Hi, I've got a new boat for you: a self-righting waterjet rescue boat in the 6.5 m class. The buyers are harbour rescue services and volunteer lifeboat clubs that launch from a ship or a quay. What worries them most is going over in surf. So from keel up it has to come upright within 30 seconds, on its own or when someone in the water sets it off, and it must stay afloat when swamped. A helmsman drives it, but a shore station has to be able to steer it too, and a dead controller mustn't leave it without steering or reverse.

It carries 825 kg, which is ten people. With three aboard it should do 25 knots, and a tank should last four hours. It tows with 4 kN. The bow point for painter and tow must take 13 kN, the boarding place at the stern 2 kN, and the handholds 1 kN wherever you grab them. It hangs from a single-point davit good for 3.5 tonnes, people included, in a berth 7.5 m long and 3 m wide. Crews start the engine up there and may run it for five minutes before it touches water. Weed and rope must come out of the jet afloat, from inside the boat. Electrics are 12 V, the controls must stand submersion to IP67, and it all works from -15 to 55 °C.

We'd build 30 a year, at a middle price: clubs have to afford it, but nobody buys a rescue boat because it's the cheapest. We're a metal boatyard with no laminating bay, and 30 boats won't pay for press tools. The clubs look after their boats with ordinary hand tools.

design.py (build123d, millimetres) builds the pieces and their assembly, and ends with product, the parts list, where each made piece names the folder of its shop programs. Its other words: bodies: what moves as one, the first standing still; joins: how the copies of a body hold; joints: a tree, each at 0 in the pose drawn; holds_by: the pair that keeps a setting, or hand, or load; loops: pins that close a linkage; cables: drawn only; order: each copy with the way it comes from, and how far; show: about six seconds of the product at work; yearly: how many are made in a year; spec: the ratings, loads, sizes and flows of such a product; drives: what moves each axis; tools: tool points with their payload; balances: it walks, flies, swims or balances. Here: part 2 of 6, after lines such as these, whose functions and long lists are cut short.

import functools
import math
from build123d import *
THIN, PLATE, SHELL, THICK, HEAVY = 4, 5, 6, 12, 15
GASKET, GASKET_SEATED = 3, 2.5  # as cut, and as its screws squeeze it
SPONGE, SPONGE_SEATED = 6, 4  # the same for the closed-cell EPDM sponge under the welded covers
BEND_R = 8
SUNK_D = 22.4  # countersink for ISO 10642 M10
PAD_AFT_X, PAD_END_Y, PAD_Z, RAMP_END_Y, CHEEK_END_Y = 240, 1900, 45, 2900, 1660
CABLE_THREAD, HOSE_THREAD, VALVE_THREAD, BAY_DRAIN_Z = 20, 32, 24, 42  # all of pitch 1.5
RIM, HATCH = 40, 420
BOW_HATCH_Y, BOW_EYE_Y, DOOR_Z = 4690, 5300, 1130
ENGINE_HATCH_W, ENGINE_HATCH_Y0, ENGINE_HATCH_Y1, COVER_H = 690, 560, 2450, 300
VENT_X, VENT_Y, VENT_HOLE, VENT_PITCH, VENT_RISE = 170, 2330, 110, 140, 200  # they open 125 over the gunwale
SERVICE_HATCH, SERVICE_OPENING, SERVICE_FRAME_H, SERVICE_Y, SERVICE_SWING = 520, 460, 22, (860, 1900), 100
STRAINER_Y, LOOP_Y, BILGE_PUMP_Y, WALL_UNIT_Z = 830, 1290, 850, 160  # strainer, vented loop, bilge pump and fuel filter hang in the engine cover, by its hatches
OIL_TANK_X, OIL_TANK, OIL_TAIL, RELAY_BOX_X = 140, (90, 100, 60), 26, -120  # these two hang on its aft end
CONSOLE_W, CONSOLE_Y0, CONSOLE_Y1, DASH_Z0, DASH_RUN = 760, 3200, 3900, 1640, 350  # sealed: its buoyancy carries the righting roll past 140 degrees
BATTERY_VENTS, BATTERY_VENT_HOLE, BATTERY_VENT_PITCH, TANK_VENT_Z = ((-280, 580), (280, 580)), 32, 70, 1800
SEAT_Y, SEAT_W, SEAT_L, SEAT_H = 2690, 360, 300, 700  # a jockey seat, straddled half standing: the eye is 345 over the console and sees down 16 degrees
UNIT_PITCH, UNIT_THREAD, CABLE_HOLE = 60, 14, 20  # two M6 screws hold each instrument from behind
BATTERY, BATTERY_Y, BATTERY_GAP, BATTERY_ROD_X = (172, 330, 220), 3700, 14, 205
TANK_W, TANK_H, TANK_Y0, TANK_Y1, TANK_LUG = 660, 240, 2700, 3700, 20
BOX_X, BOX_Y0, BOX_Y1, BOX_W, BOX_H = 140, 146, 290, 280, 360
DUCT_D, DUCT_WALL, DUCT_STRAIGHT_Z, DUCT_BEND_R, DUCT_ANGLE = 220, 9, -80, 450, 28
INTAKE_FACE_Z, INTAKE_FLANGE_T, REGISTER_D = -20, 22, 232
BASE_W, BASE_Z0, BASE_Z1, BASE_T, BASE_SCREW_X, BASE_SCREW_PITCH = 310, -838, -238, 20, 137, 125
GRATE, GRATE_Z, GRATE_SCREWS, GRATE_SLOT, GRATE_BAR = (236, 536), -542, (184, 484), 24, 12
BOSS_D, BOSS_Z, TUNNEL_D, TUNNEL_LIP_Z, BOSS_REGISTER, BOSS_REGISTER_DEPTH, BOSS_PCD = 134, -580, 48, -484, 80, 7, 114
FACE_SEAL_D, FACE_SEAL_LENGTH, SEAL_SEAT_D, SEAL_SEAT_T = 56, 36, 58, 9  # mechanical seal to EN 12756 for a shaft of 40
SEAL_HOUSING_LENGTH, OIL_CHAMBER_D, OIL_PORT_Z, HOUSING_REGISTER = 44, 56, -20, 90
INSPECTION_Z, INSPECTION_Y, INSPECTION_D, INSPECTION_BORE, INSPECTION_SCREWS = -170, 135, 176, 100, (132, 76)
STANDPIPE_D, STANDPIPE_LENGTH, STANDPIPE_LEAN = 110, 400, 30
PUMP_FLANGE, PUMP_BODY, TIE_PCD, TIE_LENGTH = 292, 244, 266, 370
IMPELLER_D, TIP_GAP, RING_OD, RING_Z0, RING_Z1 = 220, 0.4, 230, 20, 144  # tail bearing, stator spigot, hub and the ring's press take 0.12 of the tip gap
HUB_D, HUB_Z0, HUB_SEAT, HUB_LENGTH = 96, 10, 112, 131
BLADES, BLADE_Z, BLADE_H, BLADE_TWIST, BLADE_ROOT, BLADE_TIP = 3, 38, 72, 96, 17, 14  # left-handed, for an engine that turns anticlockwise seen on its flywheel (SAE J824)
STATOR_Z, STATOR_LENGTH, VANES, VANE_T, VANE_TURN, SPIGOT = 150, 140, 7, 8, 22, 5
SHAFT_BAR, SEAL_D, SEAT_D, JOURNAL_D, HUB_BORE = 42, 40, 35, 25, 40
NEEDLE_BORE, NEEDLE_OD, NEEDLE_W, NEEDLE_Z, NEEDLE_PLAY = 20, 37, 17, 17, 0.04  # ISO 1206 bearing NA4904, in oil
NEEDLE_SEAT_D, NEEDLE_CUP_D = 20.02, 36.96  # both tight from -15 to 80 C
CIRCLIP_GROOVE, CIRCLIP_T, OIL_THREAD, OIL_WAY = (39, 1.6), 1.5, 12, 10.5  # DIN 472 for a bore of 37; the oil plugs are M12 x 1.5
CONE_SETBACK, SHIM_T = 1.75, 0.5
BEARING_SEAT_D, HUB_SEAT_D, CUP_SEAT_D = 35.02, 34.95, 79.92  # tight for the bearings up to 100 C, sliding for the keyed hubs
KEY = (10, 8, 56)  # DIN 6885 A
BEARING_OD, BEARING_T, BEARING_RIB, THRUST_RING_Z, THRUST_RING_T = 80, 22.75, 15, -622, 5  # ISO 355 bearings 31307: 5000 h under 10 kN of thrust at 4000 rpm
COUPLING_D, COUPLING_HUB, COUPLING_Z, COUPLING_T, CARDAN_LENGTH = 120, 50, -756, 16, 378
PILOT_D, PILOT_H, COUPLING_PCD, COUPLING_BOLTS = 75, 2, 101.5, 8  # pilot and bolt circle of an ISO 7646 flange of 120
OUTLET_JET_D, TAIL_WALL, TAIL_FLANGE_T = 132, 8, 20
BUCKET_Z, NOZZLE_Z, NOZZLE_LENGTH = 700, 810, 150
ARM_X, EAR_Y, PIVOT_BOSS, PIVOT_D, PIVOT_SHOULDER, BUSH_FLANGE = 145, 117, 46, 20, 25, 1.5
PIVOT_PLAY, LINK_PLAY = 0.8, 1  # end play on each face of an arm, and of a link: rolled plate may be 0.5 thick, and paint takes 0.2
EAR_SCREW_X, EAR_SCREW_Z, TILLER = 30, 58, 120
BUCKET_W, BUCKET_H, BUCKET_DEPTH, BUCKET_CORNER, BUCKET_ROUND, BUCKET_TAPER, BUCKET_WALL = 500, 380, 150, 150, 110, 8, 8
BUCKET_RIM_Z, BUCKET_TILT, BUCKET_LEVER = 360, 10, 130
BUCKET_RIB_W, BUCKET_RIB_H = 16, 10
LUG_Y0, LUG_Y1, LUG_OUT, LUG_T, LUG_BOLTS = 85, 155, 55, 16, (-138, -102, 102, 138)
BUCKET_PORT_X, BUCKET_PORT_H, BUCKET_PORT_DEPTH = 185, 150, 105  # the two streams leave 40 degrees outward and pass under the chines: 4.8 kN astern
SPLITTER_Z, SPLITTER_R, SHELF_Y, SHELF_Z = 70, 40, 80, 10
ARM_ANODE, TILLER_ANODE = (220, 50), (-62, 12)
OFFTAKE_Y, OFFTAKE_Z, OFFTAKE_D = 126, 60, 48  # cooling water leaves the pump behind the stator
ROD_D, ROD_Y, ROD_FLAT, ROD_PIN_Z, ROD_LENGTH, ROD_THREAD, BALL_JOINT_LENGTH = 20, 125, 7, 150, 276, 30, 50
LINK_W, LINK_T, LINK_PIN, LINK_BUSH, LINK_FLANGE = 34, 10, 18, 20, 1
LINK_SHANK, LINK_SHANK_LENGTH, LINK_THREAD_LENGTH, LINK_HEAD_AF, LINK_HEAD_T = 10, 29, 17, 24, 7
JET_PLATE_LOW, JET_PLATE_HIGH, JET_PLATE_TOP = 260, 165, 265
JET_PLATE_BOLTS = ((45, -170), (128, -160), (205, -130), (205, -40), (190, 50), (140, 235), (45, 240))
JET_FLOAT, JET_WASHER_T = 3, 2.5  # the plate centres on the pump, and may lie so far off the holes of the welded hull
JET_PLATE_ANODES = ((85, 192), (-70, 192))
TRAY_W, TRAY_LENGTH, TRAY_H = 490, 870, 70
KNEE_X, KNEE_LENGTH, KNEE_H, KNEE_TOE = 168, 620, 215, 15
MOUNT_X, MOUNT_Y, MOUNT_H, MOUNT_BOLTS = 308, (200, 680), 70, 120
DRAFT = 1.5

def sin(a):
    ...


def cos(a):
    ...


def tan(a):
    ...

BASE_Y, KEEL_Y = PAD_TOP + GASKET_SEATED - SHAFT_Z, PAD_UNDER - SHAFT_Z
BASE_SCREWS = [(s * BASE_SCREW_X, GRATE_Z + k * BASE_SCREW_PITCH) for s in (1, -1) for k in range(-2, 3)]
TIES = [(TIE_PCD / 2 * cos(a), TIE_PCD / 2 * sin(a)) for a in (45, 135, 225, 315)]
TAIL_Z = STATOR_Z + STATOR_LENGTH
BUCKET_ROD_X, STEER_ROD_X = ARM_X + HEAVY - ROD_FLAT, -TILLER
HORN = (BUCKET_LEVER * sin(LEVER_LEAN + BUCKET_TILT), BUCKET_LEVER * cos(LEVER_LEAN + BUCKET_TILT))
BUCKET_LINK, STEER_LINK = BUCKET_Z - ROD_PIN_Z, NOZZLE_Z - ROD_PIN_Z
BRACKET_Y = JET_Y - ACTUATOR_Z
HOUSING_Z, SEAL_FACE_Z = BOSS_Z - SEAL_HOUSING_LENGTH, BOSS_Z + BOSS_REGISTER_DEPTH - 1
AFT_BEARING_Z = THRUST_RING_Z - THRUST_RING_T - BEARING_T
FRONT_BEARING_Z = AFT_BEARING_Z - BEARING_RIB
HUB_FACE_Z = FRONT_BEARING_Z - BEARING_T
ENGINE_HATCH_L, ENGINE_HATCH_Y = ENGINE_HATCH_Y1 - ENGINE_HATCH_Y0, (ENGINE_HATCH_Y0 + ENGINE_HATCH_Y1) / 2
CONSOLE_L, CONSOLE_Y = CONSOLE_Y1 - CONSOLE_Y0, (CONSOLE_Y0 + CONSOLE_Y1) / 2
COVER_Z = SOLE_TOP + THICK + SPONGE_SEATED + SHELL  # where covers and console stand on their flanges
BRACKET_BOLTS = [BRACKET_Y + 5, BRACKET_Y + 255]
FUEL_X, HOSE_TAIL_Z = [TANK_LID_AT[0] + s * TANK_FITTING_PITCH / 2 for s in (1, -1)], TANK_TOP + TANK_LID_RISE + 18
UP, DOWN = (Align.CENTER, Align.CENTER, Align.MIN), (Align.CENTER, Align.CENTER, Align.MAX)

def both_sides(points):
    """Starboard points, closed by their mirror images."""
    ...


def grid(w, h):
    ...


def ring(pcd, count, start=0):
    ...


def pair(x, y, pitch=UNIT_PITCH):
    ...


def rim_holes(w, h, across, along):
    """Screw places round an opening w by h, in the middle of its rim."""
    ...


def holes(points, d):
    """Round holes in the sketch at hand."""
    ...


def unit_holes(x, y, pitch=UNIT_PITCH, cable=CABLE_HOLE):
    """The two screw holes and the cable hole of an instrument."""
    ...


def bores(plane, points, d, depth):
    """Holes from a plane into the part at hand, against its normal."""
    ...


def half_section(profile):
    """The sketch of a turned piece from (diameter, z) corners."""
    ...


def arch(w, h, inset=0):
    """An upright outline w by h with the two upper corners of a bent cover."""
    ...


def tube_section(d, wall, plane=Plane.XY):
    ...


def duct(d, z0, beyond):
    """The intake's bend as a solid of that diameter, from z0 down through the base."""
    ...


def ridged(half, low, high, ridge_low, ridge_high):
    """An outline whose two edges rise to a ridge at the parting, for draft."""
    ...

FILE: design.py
def intake_body():
    ridge = round(BASE_W / 2 * tan(DRAFT))
    with BuildPart() as body:
        with BuildSketch(Plane.XY.offset(BASE_Z0 - ridge)):
            Polygon(*ridged(BASE_W / 2, BASE_Y, BASE_Y + BASE_T - ridge, 0, ridge), align=None)
        extrude(amount=BASE_Z1 - BASE_Z0 + 2 * ridge)
        with BuildSketch(Plane.XZ):
            Polygon(*ridged(BASE_W / 2, BASE_Z0, BASE_Z1, ridge, ridge), align=None)
        extrude(amount=200, mode=Mode.INTERSECT)
        with BuildPart():
            with BuildSketch(Plane.XZ):
                Polygon(*ridged(BASE_W / 2, INTAKE_FACE_Z - INTAKE_FLANGE_T, INTAKE_FACE_Z, ridge, 0), align=None)
            extrude(amount=200, both=True)
            Cylinder(PUMP_FLANGE / 2, 200, mode=Mode.INTERSECT)
        add(duct(DUCT_D + 2 * DUCT_WALL, INTAKE_FACE_Z - 5, 0))
        revolve(half_section([(0, BOSS_Z), (BOSS_D, BOSS_Z), (BOSS_D, BOSS_Z + 30), (76, BOSS_Z + 80), (76, -300), (0, -300)]), Axis.Z)
        with BuildSketch(Plane.XZ.offset(-INSPECTION_Y)):
            with Locations((0, INSPECTION_Z)):
                Circle(INSPECTION_D / 2)
        extrude(amount=90)
    return body.part


def intake_passage(prints):
    """The water's way, the shaft tunnel and the inspection opening."""
    with BuildPart() as passage:
        add(duct(DUCT_D, INTAKE_FACE_Z + prints, prints))
        with Locations((0, 0, BOSS_Z - prints)):
            Cylinder(TUNNEL_D / 2, 240 + prints, align=UP)
        with BuildSketch(Plane.XZ):  # the tunnel's floor ends in a blunt lip
            with Locations((0, TUNNEL_LIP_Z + TUNNEL_D)):
                SlotOverall(2 * TUNNEL_D, TUNNEL_D - 2, rotation=90)
        extrude(amount=TUNNEL_D)
        with BuildSketch(Plane.XZ.offset(-INSPECTION_Y - prints)):
            with Locations((0, INSPECTION_Z)):
                Circle(INSPECTION_BORE / 2)
        extrude(amount=100 + prints)
    return passage.part


GRATE_HOLES = [(x, GRATE_Z + z) for x, z in grid(*GRATE_SCREWS)]
SEAL_BORE, SEAL_BORE_DEPTH, REGISTER_DEPTH = 66, 46, 6
FLANGE_SEAL_SEAT, BOSS_SEAL_SEAT, TIE_SEAL_SEAT = (240, 2.3), (88, 2.3), (18, 2)  # for O-rings of 3, 3 and 2.5 mm cord: diameter, depth


def make_intake():
    front, base, top = Plane.YX.offset(-BOSS_Z), Plane.XZ.offset(-BASE_Y), Plane.ZX.offset(INSPECTION_Y)
    with BuildPart() as intake:
        add(intake_body())
        add(intake_passage(5), mode=Mode.SUBTRACT)
        bores(Plane.XY.offset(INTAKE_FACE_Z), [(0, 0)], REGISTER_D, REGISTER_DEPTH)
        bores(Plane.XY.offset(INTAKE_FACE_Z), [(0, 0)], *FLANGE_SEAL_SEAT)
        bores(Plane.XY.offset(INTAKE_FACE_Z), TIES, *TIE_SEAL_SEAT)
        bores(Plane.XY.offset(INTAKE_FACE_Z), TIES, 12, INTAKE_FLANGE_T + 4)
        bores(front, [(0, 0)], BOSS_REGISTER, BOSS_REGISTER_DEPTH)
        bores(front, [(0, 0)], *BOSS_SEAL_SEAT)
        bores(front, [(0, 0)], SEAL_BORE, SEAL_BORE_DEPTH)
        bores(front, ring(BOSS_PCD, 6, 30), 8, 14)
        bores(base, BASE_SCREWS + GRATE_HOLES, 10, BASE_T)
        bores(top, [(INSPECTION_Z + z, x) for x, z in grid(*INSPECTION_SCREWS)], 8, 14)
    return intake.part


def make_intake_gasket():
    """Drawn from the middle of the grate, with y forward."""
    with BuildPart() as gasket:
        with BuildSketch():
            with Locations((0, GRATE_Z - (BASE_Z0 + BASE_Z1) / 2)):
                Rectangle(BASE_W, BASE_Z1 - BASE_Z0)
            RectangleRounded(GRATE[0] + 2, GRATE[1] + 2, 21, mode=Mode.SUBTRACT)
            holes([(x, GRATE_Z - z) for x, z in BASE_SCREWS], 11)
        extrude(amount=GASKET)
    return gasket.part


def inspection_ring(t):
    with BuildPart() as flange:
        with BuildSketch():
            Circle(INSPECTION_D / 2)
            holes(grid(*INSPECTION_SCREWS), 9)
            holes([(0, 0)], INSPECTION_BORE)
        extrude(amount=t)
    return flange.part


def make_standpipe_flange():
    return inspection_ring(THICK)


def make_inspection_gasket():
    return inspection_ring(GASKET)


def make_standpipe():
    """Rope and weed are cleared through it with the boat afloat."""
    top = STANDPIPE_LENGTH
    with BuildPart() as pipe:
        revolve(half_section([(INSPECTION_BORE, -STANDPIPE_D), (STANDPIPE_D, -STANDPIPE_D), (STANDPIPE_D, top - 2), (STANDPIPE_D - 4, top), (INSPECTION_BORE, top)]), Axis.Z)
        split(bisect_by=Plane.XY.rotated((STANDPIPE_LEAN, 0, 0)), keep=Keep.TOP)
    return pipe.part


def make_intake_grate():
    with BuildPart() as grate:
        with BuildSketch():
            RectangleRounded(*GRATE, 20)
            for k in range(6):
                x = (k - 2.5) * (GRATE_SLOT + GRATE_BAR)
                with Locations((x, 0)):
                    SlotOverall(round(DUCT_D / sin(DUCT_ANGLE) * math.sqrt(1 - (2 * x / DUCT_D) ** 2)), GRATE_SLOT, rotation=90, mode=Mode.SUBTRACT)
        extrude(amount=THICK)
        with Locations(*[(x, y, THICK) for x, y in grid(*GRATE_SCREWS)]):
            CounterSinkHole(5.5, SUNK_D / 2, counter_sink_angle=90)
    return grate.part


# ---------------------------------------------------------------- Waterjet: shaft line
SHAFT_FRONT_Z, SHAFT_NUT_Z, SHAFT_END_Z = COUPLING_Z - 20, HUB_Z0 + HUB_SEAT + 18, STATOR_Z + NEEDLE_Z + NEEDLE_W + 2
FRONT_THREAD, REAR_THREAD = 24, 30  # both of pitch 1.5
SHAFT_FRONT = [(FRONT_THREAD - 3, SHAFT_FRONT_Z), (FRONT_THREAD, SHAFT_FRONT_Z + 1.5), (FRONT_THREAD, COUPLING_Z + 5), (SEAT_D - 2, COUPLING_Z + 5), (HUB_SEAT_D, COUPLING_Z + 6),
               (HUB_SEAT_D, HUB_FACE_Z), (BEARING_SEAT_D, HUB_FACE_Z + 1), (BEARING_SEAT_D, THRUST_RING_Z), (SEAL_D - 1, THRUST_RING_Z), (SEAL_D, THRUST_RING_Z + 2), (SEAL_D, SEAL_FACE_Z + FACE_SEAL_LENGTH),
               (SHAFT_BAR, SEAL_FACE_Z + FACE_SEAL_LENGTH)]
SHAFT_REAR = [(NEEDLE_BORE - 1, SHAFT_END_Z), (NEEDLE_SEAT_D, SHAFT_END_Z - 1.5), (NEEDLE_SEAT_D, STATOR_Z + NEEDLE_Z), (JOURNAL_D - 1.5, STATOR_Z + NEEDLE_Z), (JOURNAL_D, STATOR_Z + NEEDLE_Z - 2),
              (JOURNAL_D, SHAFT_NUT_Z), (REAR_THREAD - 3, SHAFT_NUT_Z), (REAR_THREAD, SHAFT_NUT_Z - 1.5),
              (REAR_THREAD, HUB_Z0 + HUB_SEAT - 5), (SEAT_D - 2, HUB_Z0 + HUB_SEAT - 5), (HUB_SEAT_D, HUB_Z0 + HUB_SEAT - 6), (HUB_SEAT_D, HUB_Z0), (SHAFT_BAR, HUB_Z0)]
KEYWAY_DEPTH, HUB_KEYWAY = 5, 3.3
SHAFT_KEYS = (HUB_Z0 + HUB_SEAT / 2 - 4, COUPLING_Z + 9 + KEY[2] / 2)


def make_impeller_shaft():
    with BuildPart() as shaft:
        revolve(half_section([(0, SHAFT_FRONT_Z), *SHAFT_FRONT, *SHAFT_REAR[::-1], (0, SHAFT_END_Z)]), Axis.Z)
        with BuildSketch(Plane.YZ.offset(SEAT_D / 2 - KEYWAY_DEPTH)):
            with Locations(*[(0, z) for z in SHAFT_KEYS]):
                SlotOverall(KEY[2], KEY[0], rotation=90)
        extrude(amount=KEY[1], mode=Mode.SUBTRACT)
    return shaft.part


def hub_keyway():
    with BuildSketch() as way:
        Rectangle(SEAT_D / 2 + HUB_KEYWAY, KEY[0], align=(Align.MIN, Align.CENTER))
    return way.sketch


def blades(tip_d):
    """Screw blades, thicker at the root, with a land on both edges."""
    with BuildSketch(Plane.XY.offset(BLADE_Z - HUB_Z0)) as section:
        Polygon((HUB_D / 2 - 6, -BLADE_ROOT / 2), (tip_d / 2, -BLADE_TIP / 2), (tip_d / 2, BLADE_TIP / 2), (HUB_D / 2 - 6, BLADE_ROOT / 2), align=None)
    with BuildPart() as blade:
        add(Solid.extrude_linear_with_rotation(section.sketch.face(), (0, 0, BLADE_Z - HUB_Z0), (0, 0, BLADE_H), -BLADE_TWIST))
        split(bisect_by=Plane.ZX.offset(-1), keep=Keep.BOTTOM)
        split(bisect_by=Plane.ZX.rotated((0, 0, -BLADE_TWIST)).offset(1), keep=Keep.TOP)
    return [Rot(0, 0, k * 360 / BLADES) * blade.part for k in range(BLADES)]


HUB_NOSE, NUT_RECESS = (56, 24), 70
HUB_INSIDE = [(NUT_RECESS, HUB_LENGTH), (NUT_RECESS, HUB_SEAT), (SEAT_D, HUB_SEAT), (SEAT_D, 1), (SEAT_D + 2, 0)]


def make_impeller():
    with BuildPart() as impeller:
        revolve(half_section([(HUB_NOSE[0], 0), (HUB_D, HUB_NOSE[1]), (HUB_D, HUB_LENGTH), *HUB_INSIDE]), Axis.Z)
        add(blades(IMPELLER_D + 2))
        tips = IMPELLER_D - 2 * TIP_GAP
        revolve(half_section([(tips, 0), (tips + 20, 0), (tips + 20, HUB_LENGTH), (tips, HUB_LENGTH)]), Axis.Z, mode=Mode.SUBTRACT)
        extrude(hub_keyway(), HUB_LENGTH, mode=Mode.SUBTRACT)
    return impeller.part


SPACER_BORE, THRUST_RING_D, SPACER_D, SPACER_LENGTH = SEAT_D + 0.2, 48, 44, BEARING_RIB + 2 * CONE_SETBACK - SHIM_T


def spacer(d, length):
    with BuildPart() as sleeve:
        extrude(tube_section(d, (d - SPACER_BORE) / 2), length)
    return sleeve.part


def make_thrust_ring():
    return spacer(THRUST_RING_D, THRUST_RING_T)


def make_bearing_spacer():
    """The coupling nut clamps both cones on it and on shims of 0.5 to 1.5, which are picked for 0.05 of end float."""
    return spacer(SPACER_D, SPACER_LENGTH)


LIP_SEAL_D, LIP_SEAL_W, LIP_SEAL_Z, SEAL_SPIGOT = 62, 7, 12 - SEAL_HOUSING_LENGTH, SEAL_FACE_Z - BOSS_Z
SEAL_HOUSING_OUTSIDE = [(BOSS_REGISTER - 2.05, SEAL_SPIGOT), (BOSS_REGISTER - 0.05, SEAL_SPIGOT - 1), (BOSS_REGISTER - 0.05, 0), (BOSS_D, 0), (BOSS_D, -SEAL_HOUSING_LENGTH)]
SEAL_HOUSING_FRONT = [(HOUSING_REGISTER + 1, -SEAL_HOUSING_LENGTH), (HOUSING_REGISTER, 0.5 - SEAL_HOUSING_LENGTH), (HOUSING_REGISTER, 4 - SEAL_HOUSING_LENGTH), (LIP_SEAL_D + 1, 4 - SEAL_HOUSING_LENGTH),
                      (LIP_SEAL_D, 5 - SEAL_HOUSING_LENGTH), (LIP_SEAL_D, LIP_SEAL_Z), (OIL_CHAMBER_D, LIP_SEAL_Z), (OIL_CHAMBER_D, -8), (SEAL_D + 4, -8)]
SEAL_HOUSING_AFT = [(SEAL_SEAT_D + 1.5, SEAL_SPIGOT), (SEAL_SEAT_D, SEAL_SPIGOT - 2), (SEAL_SEAT_D, SEAL_SPIGOT - SEAL_SEAT_T), (SEAL_D + 4, SEAL_SPIGOT - SEAL_SEAT_T)]
OIL_PORT_SEATS = [Plane((0, s * BOSS_D / 2, OIL_PORT_Z), z_dir=(0, s, 0)) for s in (1, -1)]


def make_seal_housing():
    """It holds the seat of the face seal and the bearings' own seal. Oil between them wets the seal faces when the boat runs in the davit; a leak shows in its tank."""
    with BuildPart() as housing:
        revolve(half_section(SEAL_HOUSING_OUTSIDE + SEAL_HOUSING_FRONT + SEAL_HOUSING_AFT[::-1]), Axis.Z)
        bores(Plane.XY, ring(BOSS_PCD, 6), 9, SEAL_HOUSING_LENGTH)
        for seat in OIL_PORT_SEATS:
            bores(seat, [(0, 0)], OIL_WAY, BOSS_D / 2)
            bores(seat, [(0, 0)], OIL_THREAD, UNIT_THREAD)
    return housing.part


GREASE_Z, GREASE_THREAD = AFT_BEARING_Z - BEARING_RIB / 2 - HOUSING_Z, 6
HOUSING_FLANGE_T, HOUSING_D, HOUSING_RIB_D, HOUSING_END = 14, 98, 64, HUB_FACE_Z - 12 - HOUSING_Z
HOUSING_OUTSIDE = [(HOUSING_REGISTER - 1.05, 3), (HOUSING_REGISTER - 0.05, 2.5), (HOUSING_REGISTER - 0.05, 0), (BOSS_D, 0), (BOSS_D, -HOUSING_FLANGE_T), (HOUSING_D, -HOUSING_FLANGE_T), (HOUSING_D, HOUSING_END)]
HOUSING_INSIDE = [(BEARING_OD + 2, HOUSING_END), (CUP_SEAT_D, HOUSING_END + 1.5), (CUP_SEAT_D, FRONT_BEARING_Z - HOUSING_Z), (HOUSING_RIB_D, FRONT_BEARING_Z - HOUSING_Z), (HOUSING_RIB_D, AFT_BEARING_Z - HOUSING_Z),
                  (CUP_SEAT_D, AFT_BEARING_Z - HOUSING_Z), (CUP_SEAT_D, 2), (BEARING_OD + 2, 3)]


def make_bearing_housing():
    """Two taper roller bearings stand back to back on its rib."""
    with BuildPart() as housing:
        revolve(half_section(HOUSING_OUTSIDE + HOUSING_INSIDE), Axis.Z)
        bores(Plane.XY, ring(BOSS_PCD, 6), 9, HOUSING_FLANGE_T)
        bores(Plane.ZX.offset(HOUSING_D / 2), [(GREASE_Z, 0)], GREASE_THREAD, HOUSING_D / 2)
    return housing.part


COUPLING_LENGTH = HUB_FACE_Z - COUPLING_Z
PILOT = [(PILOT_D - 1.03, 0), (PILOT_D - 0.03, 0.5), (PILOT_D - 0.03, PILOT_H)]
COUPLING_OUTSIDE = [(COUPLING_D, PILOT_H), (COUPLING_D, COUPLING_T), (COUPLING_HUB, COUPLING_T), (COUPLING_HUB, COUPLING_LENGTH - 2), (COUPLING_HUB - 2, COUPLING_LENGTH)]
COUPLING_INSIDE = [(SEAT_D + 1, COUPLING_LENGTH), (SEAT_D, COUPLING_LENGTH - 0.5), (SEAT_D, 0)]
COUPLING_HOLES = ring(COUPLING_PCD, COUPLING_BOLTS, 180 / COUPLING_BOLTS)


def make_coupling_flange():
    with BuildPart() as coupling:
        revolve(half_section(PILOT + COUPLING_OUTSIDE + COUPLING_INSIDE), Axis.Z)
        extrude(hub_keyway(), COUPLING_LENGTH, mode=Mode.SUBTRACT)
        bores(Plane.XY.offset(COUPLING_T), COUPLING_HOLES, 10, COUPLING_T)
    return coupling.part


# ---------------------------------------------------------------- Waterjet: pump
BARREL_D, RING_SCREW_Z = PUMP_BODY + 4, 130  # the screw keeps the wear ring from turning
COLLAR_END_Z, SEAL_GROOVE = 20, (286, 3.5, 8.5)  # groove for an O-ring of 4 mm cord: diameter, from, to
PUMP_OUTSIDE = [(REGISTER_D - 1.1, INTAKE_FACE_Z - SPIGOT), (REGISTER_D - 0.1, INTAKE_FACE_Z - SPIGOT + 0.5), (REGISTER_D - 0.1, INTAKE_FACE_Z), (PUMP_FLANGE, INTAKE_FACE_Z),
                (PUMP_FLANGE, SEAL_GROOVE[1]), (SEAL_GROOVE[0], SEAL_GROOVE[1]), (SEAL_GROOVE[0], SEAL_GROOVE[2]), (PUMP_FLANGE, SEAL_GROOVE[2]),
                (PUMP_FLANGE, COLLAR_END_Z - 3), (PUMP_FLANGE - 2, COLLAR_END_Z), (BARREL_D, COLLAR_END_Z), (BARREL_D, STATOR_Z)]
PUMP_INSIDE = [(RING_OD + 2, STATOR_Z), (RING_OD, STATOR_Z - 1), (RING_OD, RING_Z0), (DUCT_D, RING_Z0), (DUCT_D, INTAKE_FACE_Z - SPIGOT)]


def make_impeller_housing():
    with BuildPart() as housing:
        revolve(half_section(PUMP_OUTSIDE + PUMP_INSIDE), Axis.Z)
        bores(Plane.XY.offset(COLLAR_END_Z), TIES, 13, COLLAR_END_Z - INTAKE_FACE_Z)
        bores(Plane.ZX.offset(BARREL_D / 2), [(RING_SCREW_Z, 0)], 6, BARREL_D / 2)
    return housing.part


WEAR_RING = [(RING_OD - 1.92, 0), (RING_OD + 0.08, 2), (RING_OD + 0.08, RING_Z1 - RING_Z0), (IMPELLER_D + 2, RING_Z1 - RING_Z0), (IMPELLER_D, RING_Z1 - RING_Z0 - 2), (IMPELLER_D, 0)]


def make_wear_ring():
    with BuildPart() as wear:
        revolve(half_section(WEAR_RING), Axis.Z)
        bores(Plane.ZX.offset(BARREL_D / 2), [(RING_SCREW_Z - RING_Z0, 0)], 7, BARREL_D / 2)
    return wear.part


STATOR_FLANGE_T, CONE_THREAD, CONE_PITCH, CONE_THREAD_LENGTH = 16, 42, 2, 24
STATOR_ROOT_D, STATOR_END = PUMP_BODY + 7, STATOR_LENGTH + SPIGOT
STATOR_FRONT = [(RING_OD - 1.1, -SPIGOT), (RING_OD - 0.1, 0.5 - SPIGOT), (RING_OD - 0.1, 0), (PUMP_FLANGE, 0)]
STATOR_SKIN = [(PUMP_FLANGE - 1, STATOR_FLANGE_T), (STATOR_ROOT_D + 6, STATOR_FLANGE_T), (STATOR_ROOT_D, STATOR_FLANGE_T + 3), (PUMP_BODY, STATOR_LENGTH)]
STATOR_REAR = [(RING_OD - 0.1, STATOR_LENGTH), (RING_OD - 0.1, STATOR_END - 0.5), (RING_OD - 1.1, STATOR_END)]
STATOR_SHELL = [(DUCT_D, -SPIGOT), *STATOR_FRONT, *STATOR_SKIN, *STATOR_REAR, (DUCT_D, STATOR_END)]
LAND_D, LAND_Z0, LAND_Z1, HUB_SEAL_Z = 32, NEEDLE_Z + NEEDLE_W, 84, 5  # the bearing stands against the land, behind two seals that lie back to back
STATOR_SEATS = [(HUB_BORE + 2, -SPIGOT), (HUB_BORE, 2 - SPIGOT), (HUB_BORE, HUB_SEAL_Z + LIP_SEAL_W), (NEEDLE_OD + 1, HUB_SEAL_Z + LIP_SEAL_W), (NEEDLE_CUP_D, HUB_SEAL_Z + LIP_SEAL_W + 1),
                (NEEDLE_CUP_D, LAND_Z0), (LAND_D, LAND_Z0)]
STATOR_HUB = [(HUB_D, -SPIGOT), (HUB_D, STATOR_END), (CONE_THREAD, STATOR_END), (CONE_THREAD, STATOR_END - CONE_THREAD_LENGTH), (HUB_BORE, STATOR_END - CONE_THREAD_LENGTH),
              (HUB_BORE, LAND_Z1), (LAND_D, LAND_Z1), *STATOR_SEATS[::-1]]


def vanes():
    """Guide vanes whose leading edges face the impeller's swirl."""
    lead = -120 * (1 - cos(VANE_TURN)), 60 - 120 * sin(VANE_TURN)
    with BuildPart() as vane:
        with BuildSketch(Plane.YZ.offset(HUB_D / 2 - 6)):
            with BuildLine():
                TangentArc((0, 60), lead, tangent=(0, -1))
                Line((0, 60), (0, STATOR_LENGTH - 10))
                offset(amount=VANE_T / 2)
            make_face()
        extrude(amount=(DUCT_D - HUB_D) / 2 + 8)
    return [Rot(0, 0, k * 360 / VANES) * vane.part for k in range(VANES)]


def make_stator():
    with BuildPart() as stator:
        revolve(half_section(STATOR_SHELL), Axis.Z)
        revolve(half_section(STATOR_HUB), Axis.Z)
        add(vanes())
        bores(Plane.XY.offset(NEEDLE_Z), [(0, 0)], *CIRCLIP_GROOVE)
        bores(Plane.XY.offset(STATOR_FLANGE_T + 3), TIES, 13, STATOR_FLANGE_T + 3)
    return stator.part


CONE_LENGTH, CONE_SUMP, CONE_SUMP_Z = 170, 20, 110
TAIL_CONE = [(CONE_THREAD - 3, -18), (CONE_THREAD, -16.5), (CONE_THREAD, -4), (CONE_THREAD - 3, -4), (CONE_THREAD - 3, 0), (HUB_D, 0), (HUB_D, 25), (78, 80), (24, CONE_LENGTH)]


def make_tail_cone():
    """It shuts the stator's hub, which is filled with oil up to the plug in its tip."""
    sump = [(OIL_WAY, CONE_LENGTH), (OIL_WAY, CONE_SUMP_Z - OIL_WAY / 2 * tan(20)), (CONE_SUMP, CONE_SUMP_Z - CONE_SUMP / 2 * tan(20)), (CONE_SUMP, TAIL_CONE[0][1])]
    with BuildPart() as cone:
        revolve(half_section(TAIL_CONE + sump), Axis.Z)
        bores(Plane.XY.offset(CONE_LENGTH), [(0, 0)], OIL_THREAD, UNIT_THREAD)
    return cone.part


TAIL_LENGTH, TAIL_BEND = NOZZLE_Z + 26 - TAIL_Z, (140, 400)
KINGPIN_BOSS, KINGPIN_BOSS_H = 43, 48
GUSSET_T, GUSSET_X, GUSSET_END = 14, 136, (106, 170)
OFFTAKE_SEAT = Plane((0, OFFTAKE_Y, OFFTAKE_Z), x_dir=(0, 0, 1), z_dir=(0, 1, 0))
TRUNNION_X, KINGPIN_Y = ARM_X - BUSH_FLANGE - PIVOT_PLAY, EAR_Y - BUSH_FLANGE - PIVOT_PLAY
PIN_SEAT, PIN_THREAD, PIN_THREAD_DEPTH = PIVOT_SHOULDER - HEAVY - 2 * (BUSH_FLANGE + PIVOT_PLAY), 16, 31


def venturi(wall, z0, z1):
    """The converging way of the tailpipe, or its outside."""
    with BuildPart() as body:
        with BuildSketch(Plane.XZ):
            with BuildLine():
                FilletPolyline((DUCT_D / 2 + wall, z0), (DUCT_D / 2 + wall, TAIL_BEND[0]), (OUTLET_JET_D / 2 + wall, TAIL_BEND[1]), (OUTLET_JET_D / 2 + wall, z1), radius=400)
                Polyline((OUTLET_JET_D / 2 + wall, z1), (0, z1), (0, z0), (DUCT_D / 2 + wall, z0))
            make_face()
        revolve(axis=Axis.Z)
    return body.part


def tailpipe_body():
    with BuildPart() as body:
        add(venturi(TAIL_WALL, 5, TAIL_LENGTH))
        with Locations(Pos(0, 0, BUCKET_Z - TAIL_Z) * Rot(0, 90, 0)):
            Cylinder(PIVOT_BOSS / 2, 2 * TRUNNION_X)
        with BuildSketch(Plane.XZ):  # gussets lead the bucket's pull from the trunnions into the cone
            Polygon(*both_sides([GUSSET_END, (GUSSET_X, BUCKET_Z - TAIL_Z)]), align=None)
        extrude(amount=GUSSET_T / 2, both=True, taper=DRAFT)
        with Locations(*[Pos(0, 0, NOZZLE_Z - TAIL_Z) * Rot(a, 0, 0) * Pos(0, 0, KINGPIN_Y) for a in (90, -90)]):
            Cone(KINGPIN_BOSS / 2 + KINGPIN_BOSS_H * tan(DRAFT), KINGPIN_BOSS / 2, KINGPIN_BOSS_H, align=DOWN)
        with Locations(OFFTAKE_SEAT):
            Cone(OFFTAKE_D / 2 + HEAVY * tan(2 * DRAFT), OFFTAKE_D / 2, HEAVY, align=DOWN)
    return body.part


PIVOT_SEATS = [*[Plane((s * TRUNNION_X, 0, BUCKET_Z - TAIL_Z), z_dir=(s, 0, 0)) for s in (1, -1)], *[Plane((0, s * KINGPIN_Y, NOZZLE_Z - TAIL_Z), z_dir=(0, s, 0)) for s in (1, -1)]]


def make_tailpipe():
    with BuildPart() as pipe:
        add(tailpipe_body())
        Cylinder(PUMP_FLANGE / 2, TAIL_FLANGE_T, align=UP)
        add(venturi(0, -5, TAIL_LENGTH + 5), mode=Mode.SUBTRACT)
        bores(Plane.YX, [(0, 0)], RING_OD, REGISTER_DEPTH)
        bores(Plane.YX, TIES, 13, TAIL_FLANGE_T)
        bores(OFFTAKE_SEAT, [(0, 0)], VALVE_THREAD, OFFTAKE_Y)
        for seat in PIVOT_SEATS:
            bores(seat, [(0, 0)], PIVOT_D, PIN_SEAT)
            bores(seat, [(0, 0)], PIN_THREAD, PIN_THREAD_DEPTH)
    return pipe.part


# ---------------------------------------------------------------- Waterjet: steering nozzle and reverse bucket
NOZZLE_MOUTH_Z, NOZZLE_PAD = 28, (92, 52)
NOZZLE_INSIDE = [(196, NOZZLE_MOUTH_Z), (148, 100), (142, NOZZLE_LENGTH)]


def nozzle_body(stock=0):
    outside = [(d + 2 * TAIL_WALL, z) for d, z in NOZZLE_INSIDE]
    lean = NOZZLE_PAD[1] * tan(DRAFT)
    with BuildPart() as body:
        for z, less in ((NOZZLE_MOUTH_Z, 0), (NOZZLE_MOUTH_Z + NOZZLE_PAD[1], lean)):
            with BuildSketch(Plane.XY.offset(z)):
                Rectangle(NOZZLE_PAD[0] - 2 * less, 2 * (EAR_Y + stock - less * bool(stock)))
        loft(ruled=True)
        revolve(half_section([*outside, (0, NOZZLE_LENGTH), (0, NOZZLE_MOUTH_Z)]), Axis.Z)
        revolve(half_section([*NOZZLE_INSIDE, (0, NOZZLE_LENGTH), (0, NOZZLE_MOUTH_Z)]), Axis.Z, mode=Mode.SUBTRACT)
    return body.part


def make_steering_nozzle():
    with BuildPart() as nozzle:
        add(nozzle_body())
        for s in (1, -1):
            bores(Plane((0, s * EAR_Y, EAR_SCREW_Z), x_dir=(1, 0, 0), z_dir=(0, s, 0)), pair(0, 0, 2 * EAR_SCREW_X), 10, 17)
    return nozzle.part


def round_hull(circles):
    """The outline stretched round circles (x, y, r), given counterclockwise."""
    edges, touch = [], []
    for (x0, y0, r0), (x1, y1, r1) in zip(circles, circles[1:] + circles[:1]):
        a = math.degrees(math.atan2(y1 - y0, x1 - x0) - math.acos((r0 - r1) / math.hypot(x1 - x0, y1 - y0)))
        edges.append(Edge.make_line((x0 + r0 * cos(a), y0 + r0 * sin(a)), (x1 + r1 * cos(a), y1 + r1 * sin(a))))
        touch.append(a)
    for k, (x, y, r) in enumerate(circles):
        a0, turn = touch[k - 1], (touch[k] - touch[k - 1]) % 360
        edges.append(Edge.make_three_point_arc(*[(x + r * cos(a0 + f * turn), y + r * sin(a0 + f * turn)) for f in (0, 0.5, 1)]))
    return Face(Wire(edges))


BUSH_OD = 23
EAR_BOLTS = [(EAR_SCREW_X, EAR_SCREW_Z, 18), (-EAR_SCREW_X, EAR_SCREW_Z, 18)]


def make_nozzle_ear():
    with BuildPart() as ear:
        with BuildSketch():
            add(round_hull([(0, 0, 27), *EAR_BOLTS]))
            holes([(0, 0)], BUSH_OD)
            holes(pair(0, EAR_SCREW_Z, 2 * EAR_SCREW_X), 11)
        extrude(amount=HEAVY)
    return ear.part


def make_tiller():
    with BuildPart() as tiller:
        with BuildSketch():
            add(round_hull([(0, 0, 27), *EAR_BOLTS, (-TILLER, 0, 17)]))
            holes([(0, 0)], BUSH_OD)
            holes(pair(0, EAR_SCREW_Z, 2 * EAR_SCREW_X), 11)
            holes([(-TILLER, 0)], LINK_SHANK)
            holes([TILLER_ANODE], 10)
        extrude(amount=HEAVY)
    return tiller.part


def dome(inset):
    """The bucket's bowl from its rim aft."""
    with BuildPart() as bowl:
        with BuildSketch():
            RectangleRounded(BUCKET_W - 2 * inset, BUCKET_H - 2 * inset, BUCKET_CORNER - inset)
        extrude(amount=BUCKET_DEPTH - inset, taper=BUCKET_TAPER)
        fillet(bowl.edges().group_by(Axis.Z)[-1], BUCKET_ROUND - inset)
    return bowl.part


LUG_X, LUG_BOLT_Z = ARM_X + HEAVY, -28


def bucket_lugs(z0, z1, top):
    """The four lugs between two depths, clear of the streams that pass between them."""
    with BuildPart() as lugs:
        for x, y in grid(2 * LUG_X + LUG_T - 2, LUG_Y0 + top):
            for z in (z0, z1):
                grow = (z + LUG_OUT) * tan(DRAFT)
                with BuildSketch(Plane.XY.offset(z)):
                    with Locations((x, y)):
                        Rectangle(LUG_T + 2 + 2 * grow, top - LUG_Y0 + 2 * grow)
            loft(ruled=True)
    return lugs.part

SHELF = Plane((0, SHELF_Y, 0), x_dir=(1, 0, 0), z_dir=(0, BUCKET_RIM_Z, -SHELF_Y))


def bucket_vanes():
    """A cusp parts the jet toward the two ports. The shelf over it points at the pivot, so that water which climbs the bowl at part stroke leaves without a moment."""
    back, root = BUCKET_DEPTH - BUCKET_WALL + 1, 3 + SPLITTER_R
    with BuildPart() as guide:
        with BuildSketch(Plane.XZ):
            with BuildLine():
                Polyline((0, SPLITTER_Z), (2, SPLITTER_Z), (3, back - SPLITTER_R))
                RadiusArc((3, back - SPLITTER_R), (root, back), SPLITTER_R)
                Polyline((root, back), (root, BUCKET_DEPTH), (0, BUCKET_DEPTH))
                mirror(about=Plane.YZ)
            make_face()
        extrude(amount=BUCKET_H, both=True)
        split(bisect_by=SHELF, keep=Keep.BOTTOM)
        with Locations(SHELF):
            Box(2 * LUG_X, 2 * BUCKET_DEPTH + 20, BUCKET_WALL, align=UP)
        split(bisect_by=Plane.XY.offset(SHELF_Z), keep=Keep.TOP)
    return guide.part


def bucket_ports():
    with BuildPart() as ports:
        with BuildSketch(Plane.YZ.offset(BUCKET_PORT_X)):
            RectangleRounded(BUCKET_PORT_H, 2 * BUCKET_PORT_DEPTH, 25)
        extrude(amount=BUCKET_W / 2 - BUCKET_PORT_X + 5)
        mirror(about=Plane.YZ)
    return ports.part


def bucket_rib():
    """It runs round the middle of the bowl's keel side, and dies into the back."""
    with BuildPart() as rib:
        with BuildSketch():
            Rectangle(BUCKET_RIB_W, BUCKET_H, align=(Align.CENTER, Align.MAX))
        extrude(amount=BUCKET_DEPTH - 1, taper=DRAFT)
        add(dome(-BUCKET_RIB_H), mode=Mode.INTERSECT)
    return rib.part


def bucket_room():
    with BuildPart() as room:
        add(dome(BUCKET_WALL))
        add(bucket_lugs(-1, BUCKET_DEPTH, BUCKET_H / 2), mode=Mode.SUBTRACT)
        add(bucket_vanes(), mode=Mode.SUBTRACT)
    return room.part


def bucket_body():
    with BuildPart() as bucket:
        add(dome(0))
        add(bucket_rib())
        add(bucket_lugs(-LUG_OUT, 0, LUG_Y1))
        add(bucket_room(), mode=Mode.SUBTRACT)
        add(bucket_ports(), mode=Mode.SUBTRACT)
    return bucket.part


def make_reverse_bucket():
    with BuildPart() as bucket:
        add(bucket_body())
        with Locations((0, 0, -2)):
            Box(2 * LUG_X, BUCKET_H, LUG_OUT, align=DOWN, mode=Mode.SUBTRACT)
        bores(Plane.YZ.offset(BUCKET_W / 2), [(y, LUG_BOLT_Z) for y in LUG_BOLTS], 10, BUCKET_W)
    return bucket.part


def make_bucket_arm():
    """Drawn with the pivot at the origin and x toward the bowl; the horn takes the link."""
    end = BUCKET_RIM_Z + LUG_BOLT_Z
    with BuildPart() as arm:
        with BuildSketch():
            add(round_hull([(0, 0, 30), (end, LUG_BOLTS[0], 22), (end, LUG_BOLTS[-1], 22), (*HORN, 20)]))
            holes([(0, 0)], BUSH_OD)
            holes([(end, y) for y in LUG_BOLTS], 11)
            holes([HORN], LINK_SHANK)
            holes([ARM_ANODE], 10)
        extrude(amount=HEAVY)
    return arm.part


def link(length):
    with BuildPart() as bar:
        with BuildSketch():
            with Locations((length / 2, 0)):
                SlotCenterToCenter(length, LINK_W)
            holes([(0, 0), (length, 0)], LINK_BUSH)
        extrude(amount=LINK_T)
    return bar.part


def make_bucket_link():
    return link(BUCKET_LINK)


def make_steering_link():
    return link(STEER_LINK)


LINK_JOURNAL = LINK_T + 2 * LINK_FLANGE + LINK_PLAY
LINK_PIN_PROFILE = [(LINK_SHANK - 2.04, -LINK_SHANK_LENGTH), (LINK_SHANK - 0.04, 1 - LINK_SHANK_LENGTH), (LINK_SHANK - 0.04, 0), (LINK_PIN - 0.65, 0), (LINK_PIN - 0.05, 0.3), (LINK_PIN - 0.05, LINK_JOURNAL)]


def make_link_pin():
    """Its shank fits a reamed hole, and a lock nut draws its wide shoulder onto the lever: 145 MPa at the edge under 5 kN."""
    with BuildPart() as pin:
        revolve(half_section([(0, -LINK_SHANK_LENGTH), *LINK_PIN_PROFILE, (0, LINK_JOURNAL)]), Axis.Z)
        extrude(hexagon(LINK_HEAD_AF, LINK_JOURNAL), LINK_HEAD_T)
    return pin.part


ROD_END, ROD_FLAT_LENGTH = 16, 36
ROD_TAIL = [(10, ROD_END - ROD_LENGTH - ROD_THREAD), (12, ROD_END - ROD_LENGTH - ROD_THREAD + 1), (12, ROD_END - ROD_LENGTH), (ROD_D - 2, ROD_END - ROD_LENGTH), (ROD_D, ROD_END - ROD_LENGTH + 3)]


def make_push_rod():
    """Drawn from its link pin, with the link's flat toward +x and the nut's behind it."""
    with BuildPart() as rod:
        revolve(half_section([(0, ROD_TAIL[0][1]), *ROD_TAIL, (ROD_D, ROD_END - 1), (ROD_D - 2, ROD_END), (0, ROD_END)]), Axis.Z)
        with Locations((ROD_FLAT, 0, ROD_END)):
            Box(ROD_D, ROD_D, ROD_FLAT_LENGTH, align=(Align.MIN, Align.CENTER, Align.MAX), mode=Mode.SUBTRACT)
        with Locations((ROD_FLAT - HEAVY, 0, ROD_END)):
            Box(ROD_D, ROD_D, ROD_FLAT_LENGTH, align=(Align.MAX, Align.CENTER, Align.MAX), mode=Mode.SUBTRACT)
        bores(Plane.YZ.offset(ROD_FLAT), [(0, 0)], LINK_SHANK, ROD_D)
    return rod.part


GLAND_AF, GLAND_HEAD, GLAND_THREAD, GLAND_BORE, GLAND_GROOVE = 41, 26, 30, ROD_D + 0.1, (24.2, 3.3, (8, 17))
GLAND_SEAL_T = 2
GLAND_THREAD_LENGTH = THICK + GLAND_SEAL_T
ROD_GLAND = [(26, -44), (27, -43), (27, -GLAND_THREAD_LENGTH - 1.5), (GLAND_THREAD, -GLAND_THREAD_LENGTH), (GLAND_THREAD, -3), (27.6, -3), (27.6, 0)]


def make_rod_gland():
    with BuildPart() as gland:
        with BuildSketch():
            RegularPolygon(GLAND_AF / 2, 6, major_radius=False)
        extrude(amount=GLAND_HEAD)
        revolve(half_section([(0, ROD_GLAND[0][1]), *ROD_GLAND, (0, 0)]), Axis.Z)
        Hole(GLAND_BORE / 2)
        with Locations(*[(0, 0, z) for z in GLAND_GROOVE[2]]):
            Cylinder(GLAND_GROOVE[0] / 2, GLAND_GROOVE[1], mode=Mode.SUBTRACT)
    return gland.part


JET_BORE, JET_BORE_LEAD, WALL_BORE = PUMP_FLANGE + 0.4, 1.5, PUMP_FLANGE + 2 * JET_FLOAT + 4


def jet_plate_outline(half, bore, gland, bolt):
    with BuildSketch() as outline:
        Polygon(*both_sides([(half, KEEL_Y), (half, KEEL_Y + TRAY_H + 6), (JET_PLATE_HIGH, JET_PLATE_TOP)]), align=None)
        fillet(outline.vertices().group_by(Axis.Y)[-1], 35)
        holes([(0, 0)], bore)
        holes([(x, ROD_Y) for x in (BUCKET_ROD_X, STEER_ROD_X)], gland)
        holes(both_sides(JET_PLATE_BOLTS), bolt)
    return outline.sketch


def jet_plate_blank(bore):
    with BuildPart() as plate:
        extrude(jet_plate_outline(JET_PLATE_LOW, bore, GLAND_THREAD, 10 + 2 * JET_FLOAT), THICK)
        bores(Plane.XY.offset(THICK), JET_PLATE_ANODES, 10, THICK)
    return plate.part


def make_jet_transom_plate():
    """Its bore is milled and led in for the transom seal."""
    with BuildPart() as plate:
        add(jet_plate_blank(JET_BORE))
        Cone(JET_BORE / 2 + JET_BORE_LEAD, JET_BORE / 2, JET_BORE_LEAD, align=UP, mode=Mode.SUBTRACT)
    return plate.part


def make_jet_plate_gasket():
    with BuildPart() as gasket:
        extrude(jet_plate_outline(PAD_AFT_X, WALL_BORE, GLAND_THREAD + 2 * JET_FLOAT, 11), GASKET)
    return gasket.part


def make_cavitation_plate():
    """A tray at keel level whose sides taper aft."""
    with BuildPart() as tray:
        with BuildSketch() as section:
            Rectangle(TRAY_W, TRAY_H, align=(Align.CENTER, Align.MIN))
            fillet(section.vertices().group_by(Axis.Y)[0], 2 * SHELL + 4)
            with BuildLine():
                inside = TRAY_W / 2 - SHELL
                FilletPolyline((-inside, TRAY_H), (-inside, SHELL), (inside, SHELL), (inside, TRAY_H), radius=SHELL + 4)
                Line((inside, TRAY_H), (-inside, TRAY_H))
            make_face(mode=Mode.SUBTRACT)
        extrude(amount=TRAY_LENGTH)
        with BuildSketch(Plane.ZY):
            Polygon((0, 0), (TRAY_LENGTH, 0), (TRAY_LENGTH, 45), (0, TRAY_H), align=None)
        extrude(amount=TRAY_W, both=True, mode=Mode.INTERSECT)
    return tray.part


def knee(length, h):
    with BuildPart() as plate:
        with BuildSketch():
            Polygon((0, 0), (length, 0), (length, KNEE_TOE), (KNEE_TOE, h), (0, h), align=None)
        extrude(amount=SHELL)
    return plate.part


def make_cavitation_knee():
    """Two of them lead a slam on the tray into the jet plate."""
    return knee(KNEE_LENGTH, KNEE_H)


def actuator_bracket(reach):
    """Drawn from the actuator's pin, with x toward the engine bed."""
    bolts = [(reach, y - BRACKET_Y) for y in BRACKET_BOLTS]
    with BuildPart() as bracket:
        with BuildSketch():
            add(round_hull([(0, 0, 19), (*bolts[0], 24), (*bolts[1], 24)]))
            holes([(0, 0)], 12.5)
            holes(bolts, 11)
        extrude(amount=THICK)
    return bracket.part


def make_bucket_actuator_bracket():
    return actuator_bracket(MOUNT_X - BUCKET_ROD_X)


def make_steering_actuator_bracket():
    return actuator_bracket(MOUNT_X + STEER_ROD_X)


# ---------------------------------------------------------------- Hatches and covers
HATCH_HOLES, ENGINE_HOLES = rim_holes(HATCH, HATCH, 3, 3), rim_holes(ENGINE_HATCH_W + 8, ENGINE_HATCH_L + 8, 4, 8)
CONSOLE_HOLES, BOX_HOLES = rim_holes(CONSOLE_W + 16, CONSOLE_L + 8, 4, 4), rim_holes(BOX_W - 2 * RIM, BOX_H - 2 * RIM, 3, 3)
ENGINE_RIM, CONSOLE_RIM, BOX_RIM = (ENGINE_HATCH_W, ENGINE_HATCH_L, RIM + 4), (CONSOLE_W, CONSOLE_L - 8, RIM + 8), (BOX_W - 2 * RIM, BOX_H - 2 * RIM, RIM)
SERVICE_HOLES = rim_holes(SERVICE_OPENING - 10, SERVICE_OPENING - 10, 3, 3)
STRAINER_SEAT, LOOP_SEAT, BILGE_PUMP_SEAT = (Plane((s * (ENGINE_HATCH_W / 2 - THIN), y - ENGINE_HATCH_Y, WALL_UNIT_Z), x_dir=(0, -s, 0), z_dir=(-s, 0, 0))
                                             for s, y in ((1, STRAINER_Y), (-1, LOOP_Y), (-1, BILGE_PUMP_Y)))


def rim_plate(w, h, rim, screws, d, t, opening=True):
    """A ring, gasket, flange or lid for an opening w by h."""
    with BuildPart() as plate:
        with BuildSketch():
            RectangleRounded(w + 2 * rim, h + 2 * rim, BEND_R + THIN)
            if opening:
                RectangleRounded(w - 8, h - 8, 10, mode=Mode.SUBTRACT)
            holes(screws, d)
        extrude(amount=t)
    return plate.part


def make_hatch_ring():
    return rim_plate(HATCH, HATCH, RIM, HATCH_HOLES, 8, THICK)


def make_hatch_gasket():
    return rim_plate(HATCH, HATCH, RIM, HATCH_HOLES, 9, SPONGE)


def make_hatch_lid():
    return rim_plate(HATCH, HATCH, RIM, HATCH_HOLES, 9, SHELL, False)


def make_engine_hatch_ring():
    return rim_plate(*ENGINE_RIM, ENGINE_HOLES, 8, THICK)


def make_engine_hatch_gasket():
    return rim_plate(*ENGINE_RIM, ENGINE_HOLES, 9, SPONGE)


def make_engine_cover_flange():
    return rim_plate(*ENGINE_RIM, ENGINE_HOLES, 9, SHELL)


def hood(w, h, length):
    """A plate bent to an inverted U, w wide and h high, drawn from the middle of its foot."""
    with BuildPart() as bent:
        with BuildSketch(Plane.XZ):
            add(arch(w, h))
            add(arch(w, h, THIN), mode=Mode.SUBTRACT)
        extrude(amount=length / 2, both=True)
    return bent.part


def hood_end(w, h):
    with BuildPart() as end:
        extrude(arch(w, h), THIN)
    return end.part


def make_engine_cover():
    """It comes off only with the engine; the crew works through its two hatches."""
    with BuildPart() as cover:
        add(hood(ENGINE_HATCH_W, COVER_H, ENGINE_HATCH_L - 2 * THIN))
        with BuildSketch(Plane.XY.offset(COVER_H)):
            with Locations(*pair(0, VENT_Y - ENGINE_HATCH_Y, 2 * VENT_X)):
                Circle(VENT_HOLE / 2)
                with Locations(*pair(0, 0, VENT_PITCH)):
                    Circle(3.3)
            with Locations(*[(0, y - ENGINE_HATCH_Y) for y in SERVICE_Y]):
                RectangleRounded(SERVICE_OPENING, SERVICE_OPENING, 40)
                with Locations(*SERVICE_HOLES):
                    Circle(3.6)
        extrude(amount=-THIN, mode=Mode.SUBTRACT)
        for seat in (STRAINER_SEAT, LOOP_SEAT, BILGE_PUMP_SEAT):
            bores(seat, pair(0, 0), 6.6, THIN)
    return cover.part


def engine_cover_wall(*units):
    with BuildPart() as wall:
        add(hood_end(ENGINE_HATCH_W, COVER_H))
        bores(Plane.XY.offset(THIN), [p for x in units for p in pair(x, WALL_UNIT_Z)], 6.6, THIN)
    return wall.part


def make_engine_cover_end():
    return engine_cover_wall(OIL_TANK_X, RELAY_BOX_X)


def make_engine_cover_front():
    return engine_cover_wall(0)


def make_seat_base():
    """A side of the seat with half of its top."""
    with BuildPart() as half:
        add(hood(SEAT_W, SEAT_H, SEAT_L - 2 * THIN))
        split(bisect_by=Plane.YZ)
    return half.part


def make_seat_end():
    return hood_end(SEAT_W, SEAT_H)


# ---------------------------------------------------------------- Console
DASH_H, CONSOLE_H = DASH_Z0 - COVER_Z, DASH_Z0 + DASH_RUN - COVER_Z
DASH = Plane((0, DASH_RUN / 2, DASH_H + DASH_RUN / 2), x_dir=(1, 0, 0), z_dir=(0, -1, 1))
HELM_AT, LEVER_AT, DISPLAY_AT, STOP_AT = (-40, -90), (260, -70), (-40, 160), (260, 140)
KILL_CORD_AT, BACKUP_AT, ENGINE_STOP_AT = (260, -195), (-260, 160), (150, 140)
COMPASS_Y, SWITCH_AT, FUSE_BOX_AT = 470, (300, 760), (-140, 440)


def console_profile(inset=0):
    lift = inset * tan(22.5)
    with BuildSketch() as profile:
        Polygon((inset, 0), (CONSOLE_L - THIN, 0), (CONSOLE_L - THIN, CONSOLE_H - inset), (DASH_RUN + lift, CONSOLE_H - inset), (inset, DASH_H - lift), align=None)
        fillet([v for v in profile.vertices() if v.Y > 1 and v.X < DASH_RUN + THIN], BEND_R + THIN - inset)
    return profile.sketch


def make_console_dash():
    with BuildPart() as dash:
        with BuildSketch(Plane.YZ):
            add(console_profile())
            add(console_profile(THIN), mode=Mode.SUBTRACT)
        extrude(amount=CONSOLE_W / 2 - THIN, both=True)
        for plane, units in ((DASH, (HELM_AT, LEVER_AT, DISPLAY_AT, KILL_CORD_AT, BACKUP_AT)), (Plane.XY.offset(CONSOLE_H), [(0, COMPASS_Y)]), (Plane.XZ, [SWITCH_AT])):
            bores(plane, units, CABLE_HOLE + 16 * (SWITCH_AT in units), THIN)
            bores(plane, [p for at in units for p in pair(*at)], 6.6, THIN)
        bores(Plane.XZ, pair(*FUSE_BOX_AT), 6.6, THIN)
        bores(DASH, [STOP_AT, ENGINE_STOP_AT], 22.3, THIN)
        bores(Plane.XY.offset(CONSOLE_H), BATTERY_VENTS, BATTERY_VENT_HOLE, THIN)
        bores(Plane.XY.offset(CONSOLE_H), [p for at in BATTERY_VENTS for p in pair(*at, BATTERY_VENT_PITCH)], 6.6, THIN)
    return dash.part


def make_console_side():
    with BuildPart() as side:
        extrude(console_profile(), THIN)
    return side.part


def make_console_front():
    with BuildPart() as front:
        with BuildSketch():
            Rectangle(CONSOLE_W, CONSOLE_H, align=(Align.CENTER, Align.MIN))
            with Locations((0, DOOR_Z - COVER_Z)):
                RectangleRounded(HATCH, HATCH, 10, mode=Mode.SUBTRACT)
            unit_holes(FUEL_X[0], TANK_VENT_Z - COVER_Z)
        extrude(amount=THIN)
    return front.part


def make_console_ring():
    return rim_plate(*CONSOLE_RIM, CONSOLE_HOLES, 8, THICK)


def make_console_gasket():
    return rim_plate(*CONSOLE_RIM, CONSOLE_HOLES, 9, SPONGE)


def make_console_flange():
    return rim_plate(*CONSOLE_RIM, CONSOLE_HOLES, 9, SHELL)


BATTERY_X = (BATTERY[0] + BATTERY_GAP) / 2


def make_battery_frame():
    with BuildPart() as frame:
        with BuildSketch():
            RectangleRounded(2 * BATTERY_ROD_X + 40, BATTERY[1] + 30, 10)
            with Locations(*pair(0, 0, 2 * BATTERY_X)):
                Rectangle(BATTERY[0] + 1, BATTERY[1] + 1, mode=Mode.SUBTRACT)
            holes(pair(0, 0, 2 * BATTERY_ROD_X), 8)
        extrude(amount=THICK)
    return frame.part


def make_battery_clamp():
    with BuildPart() as clamp:
        with BuildSketch():
            SlotCenterToCenter(2 * BATTERY_ROD_X, 40)
            holes(pair(0, 0, 2 * BATTERY_ROD_X), 9)
        extrude(amount=THICK)
    return clamp.part


# ---------------------------------------------------------------- Fuel tank of 150 litres
TANK_L, TANK_Y = TANK_Y1 - TANK_Y0, (TANK_Y0 + TANK_Y1) / 2
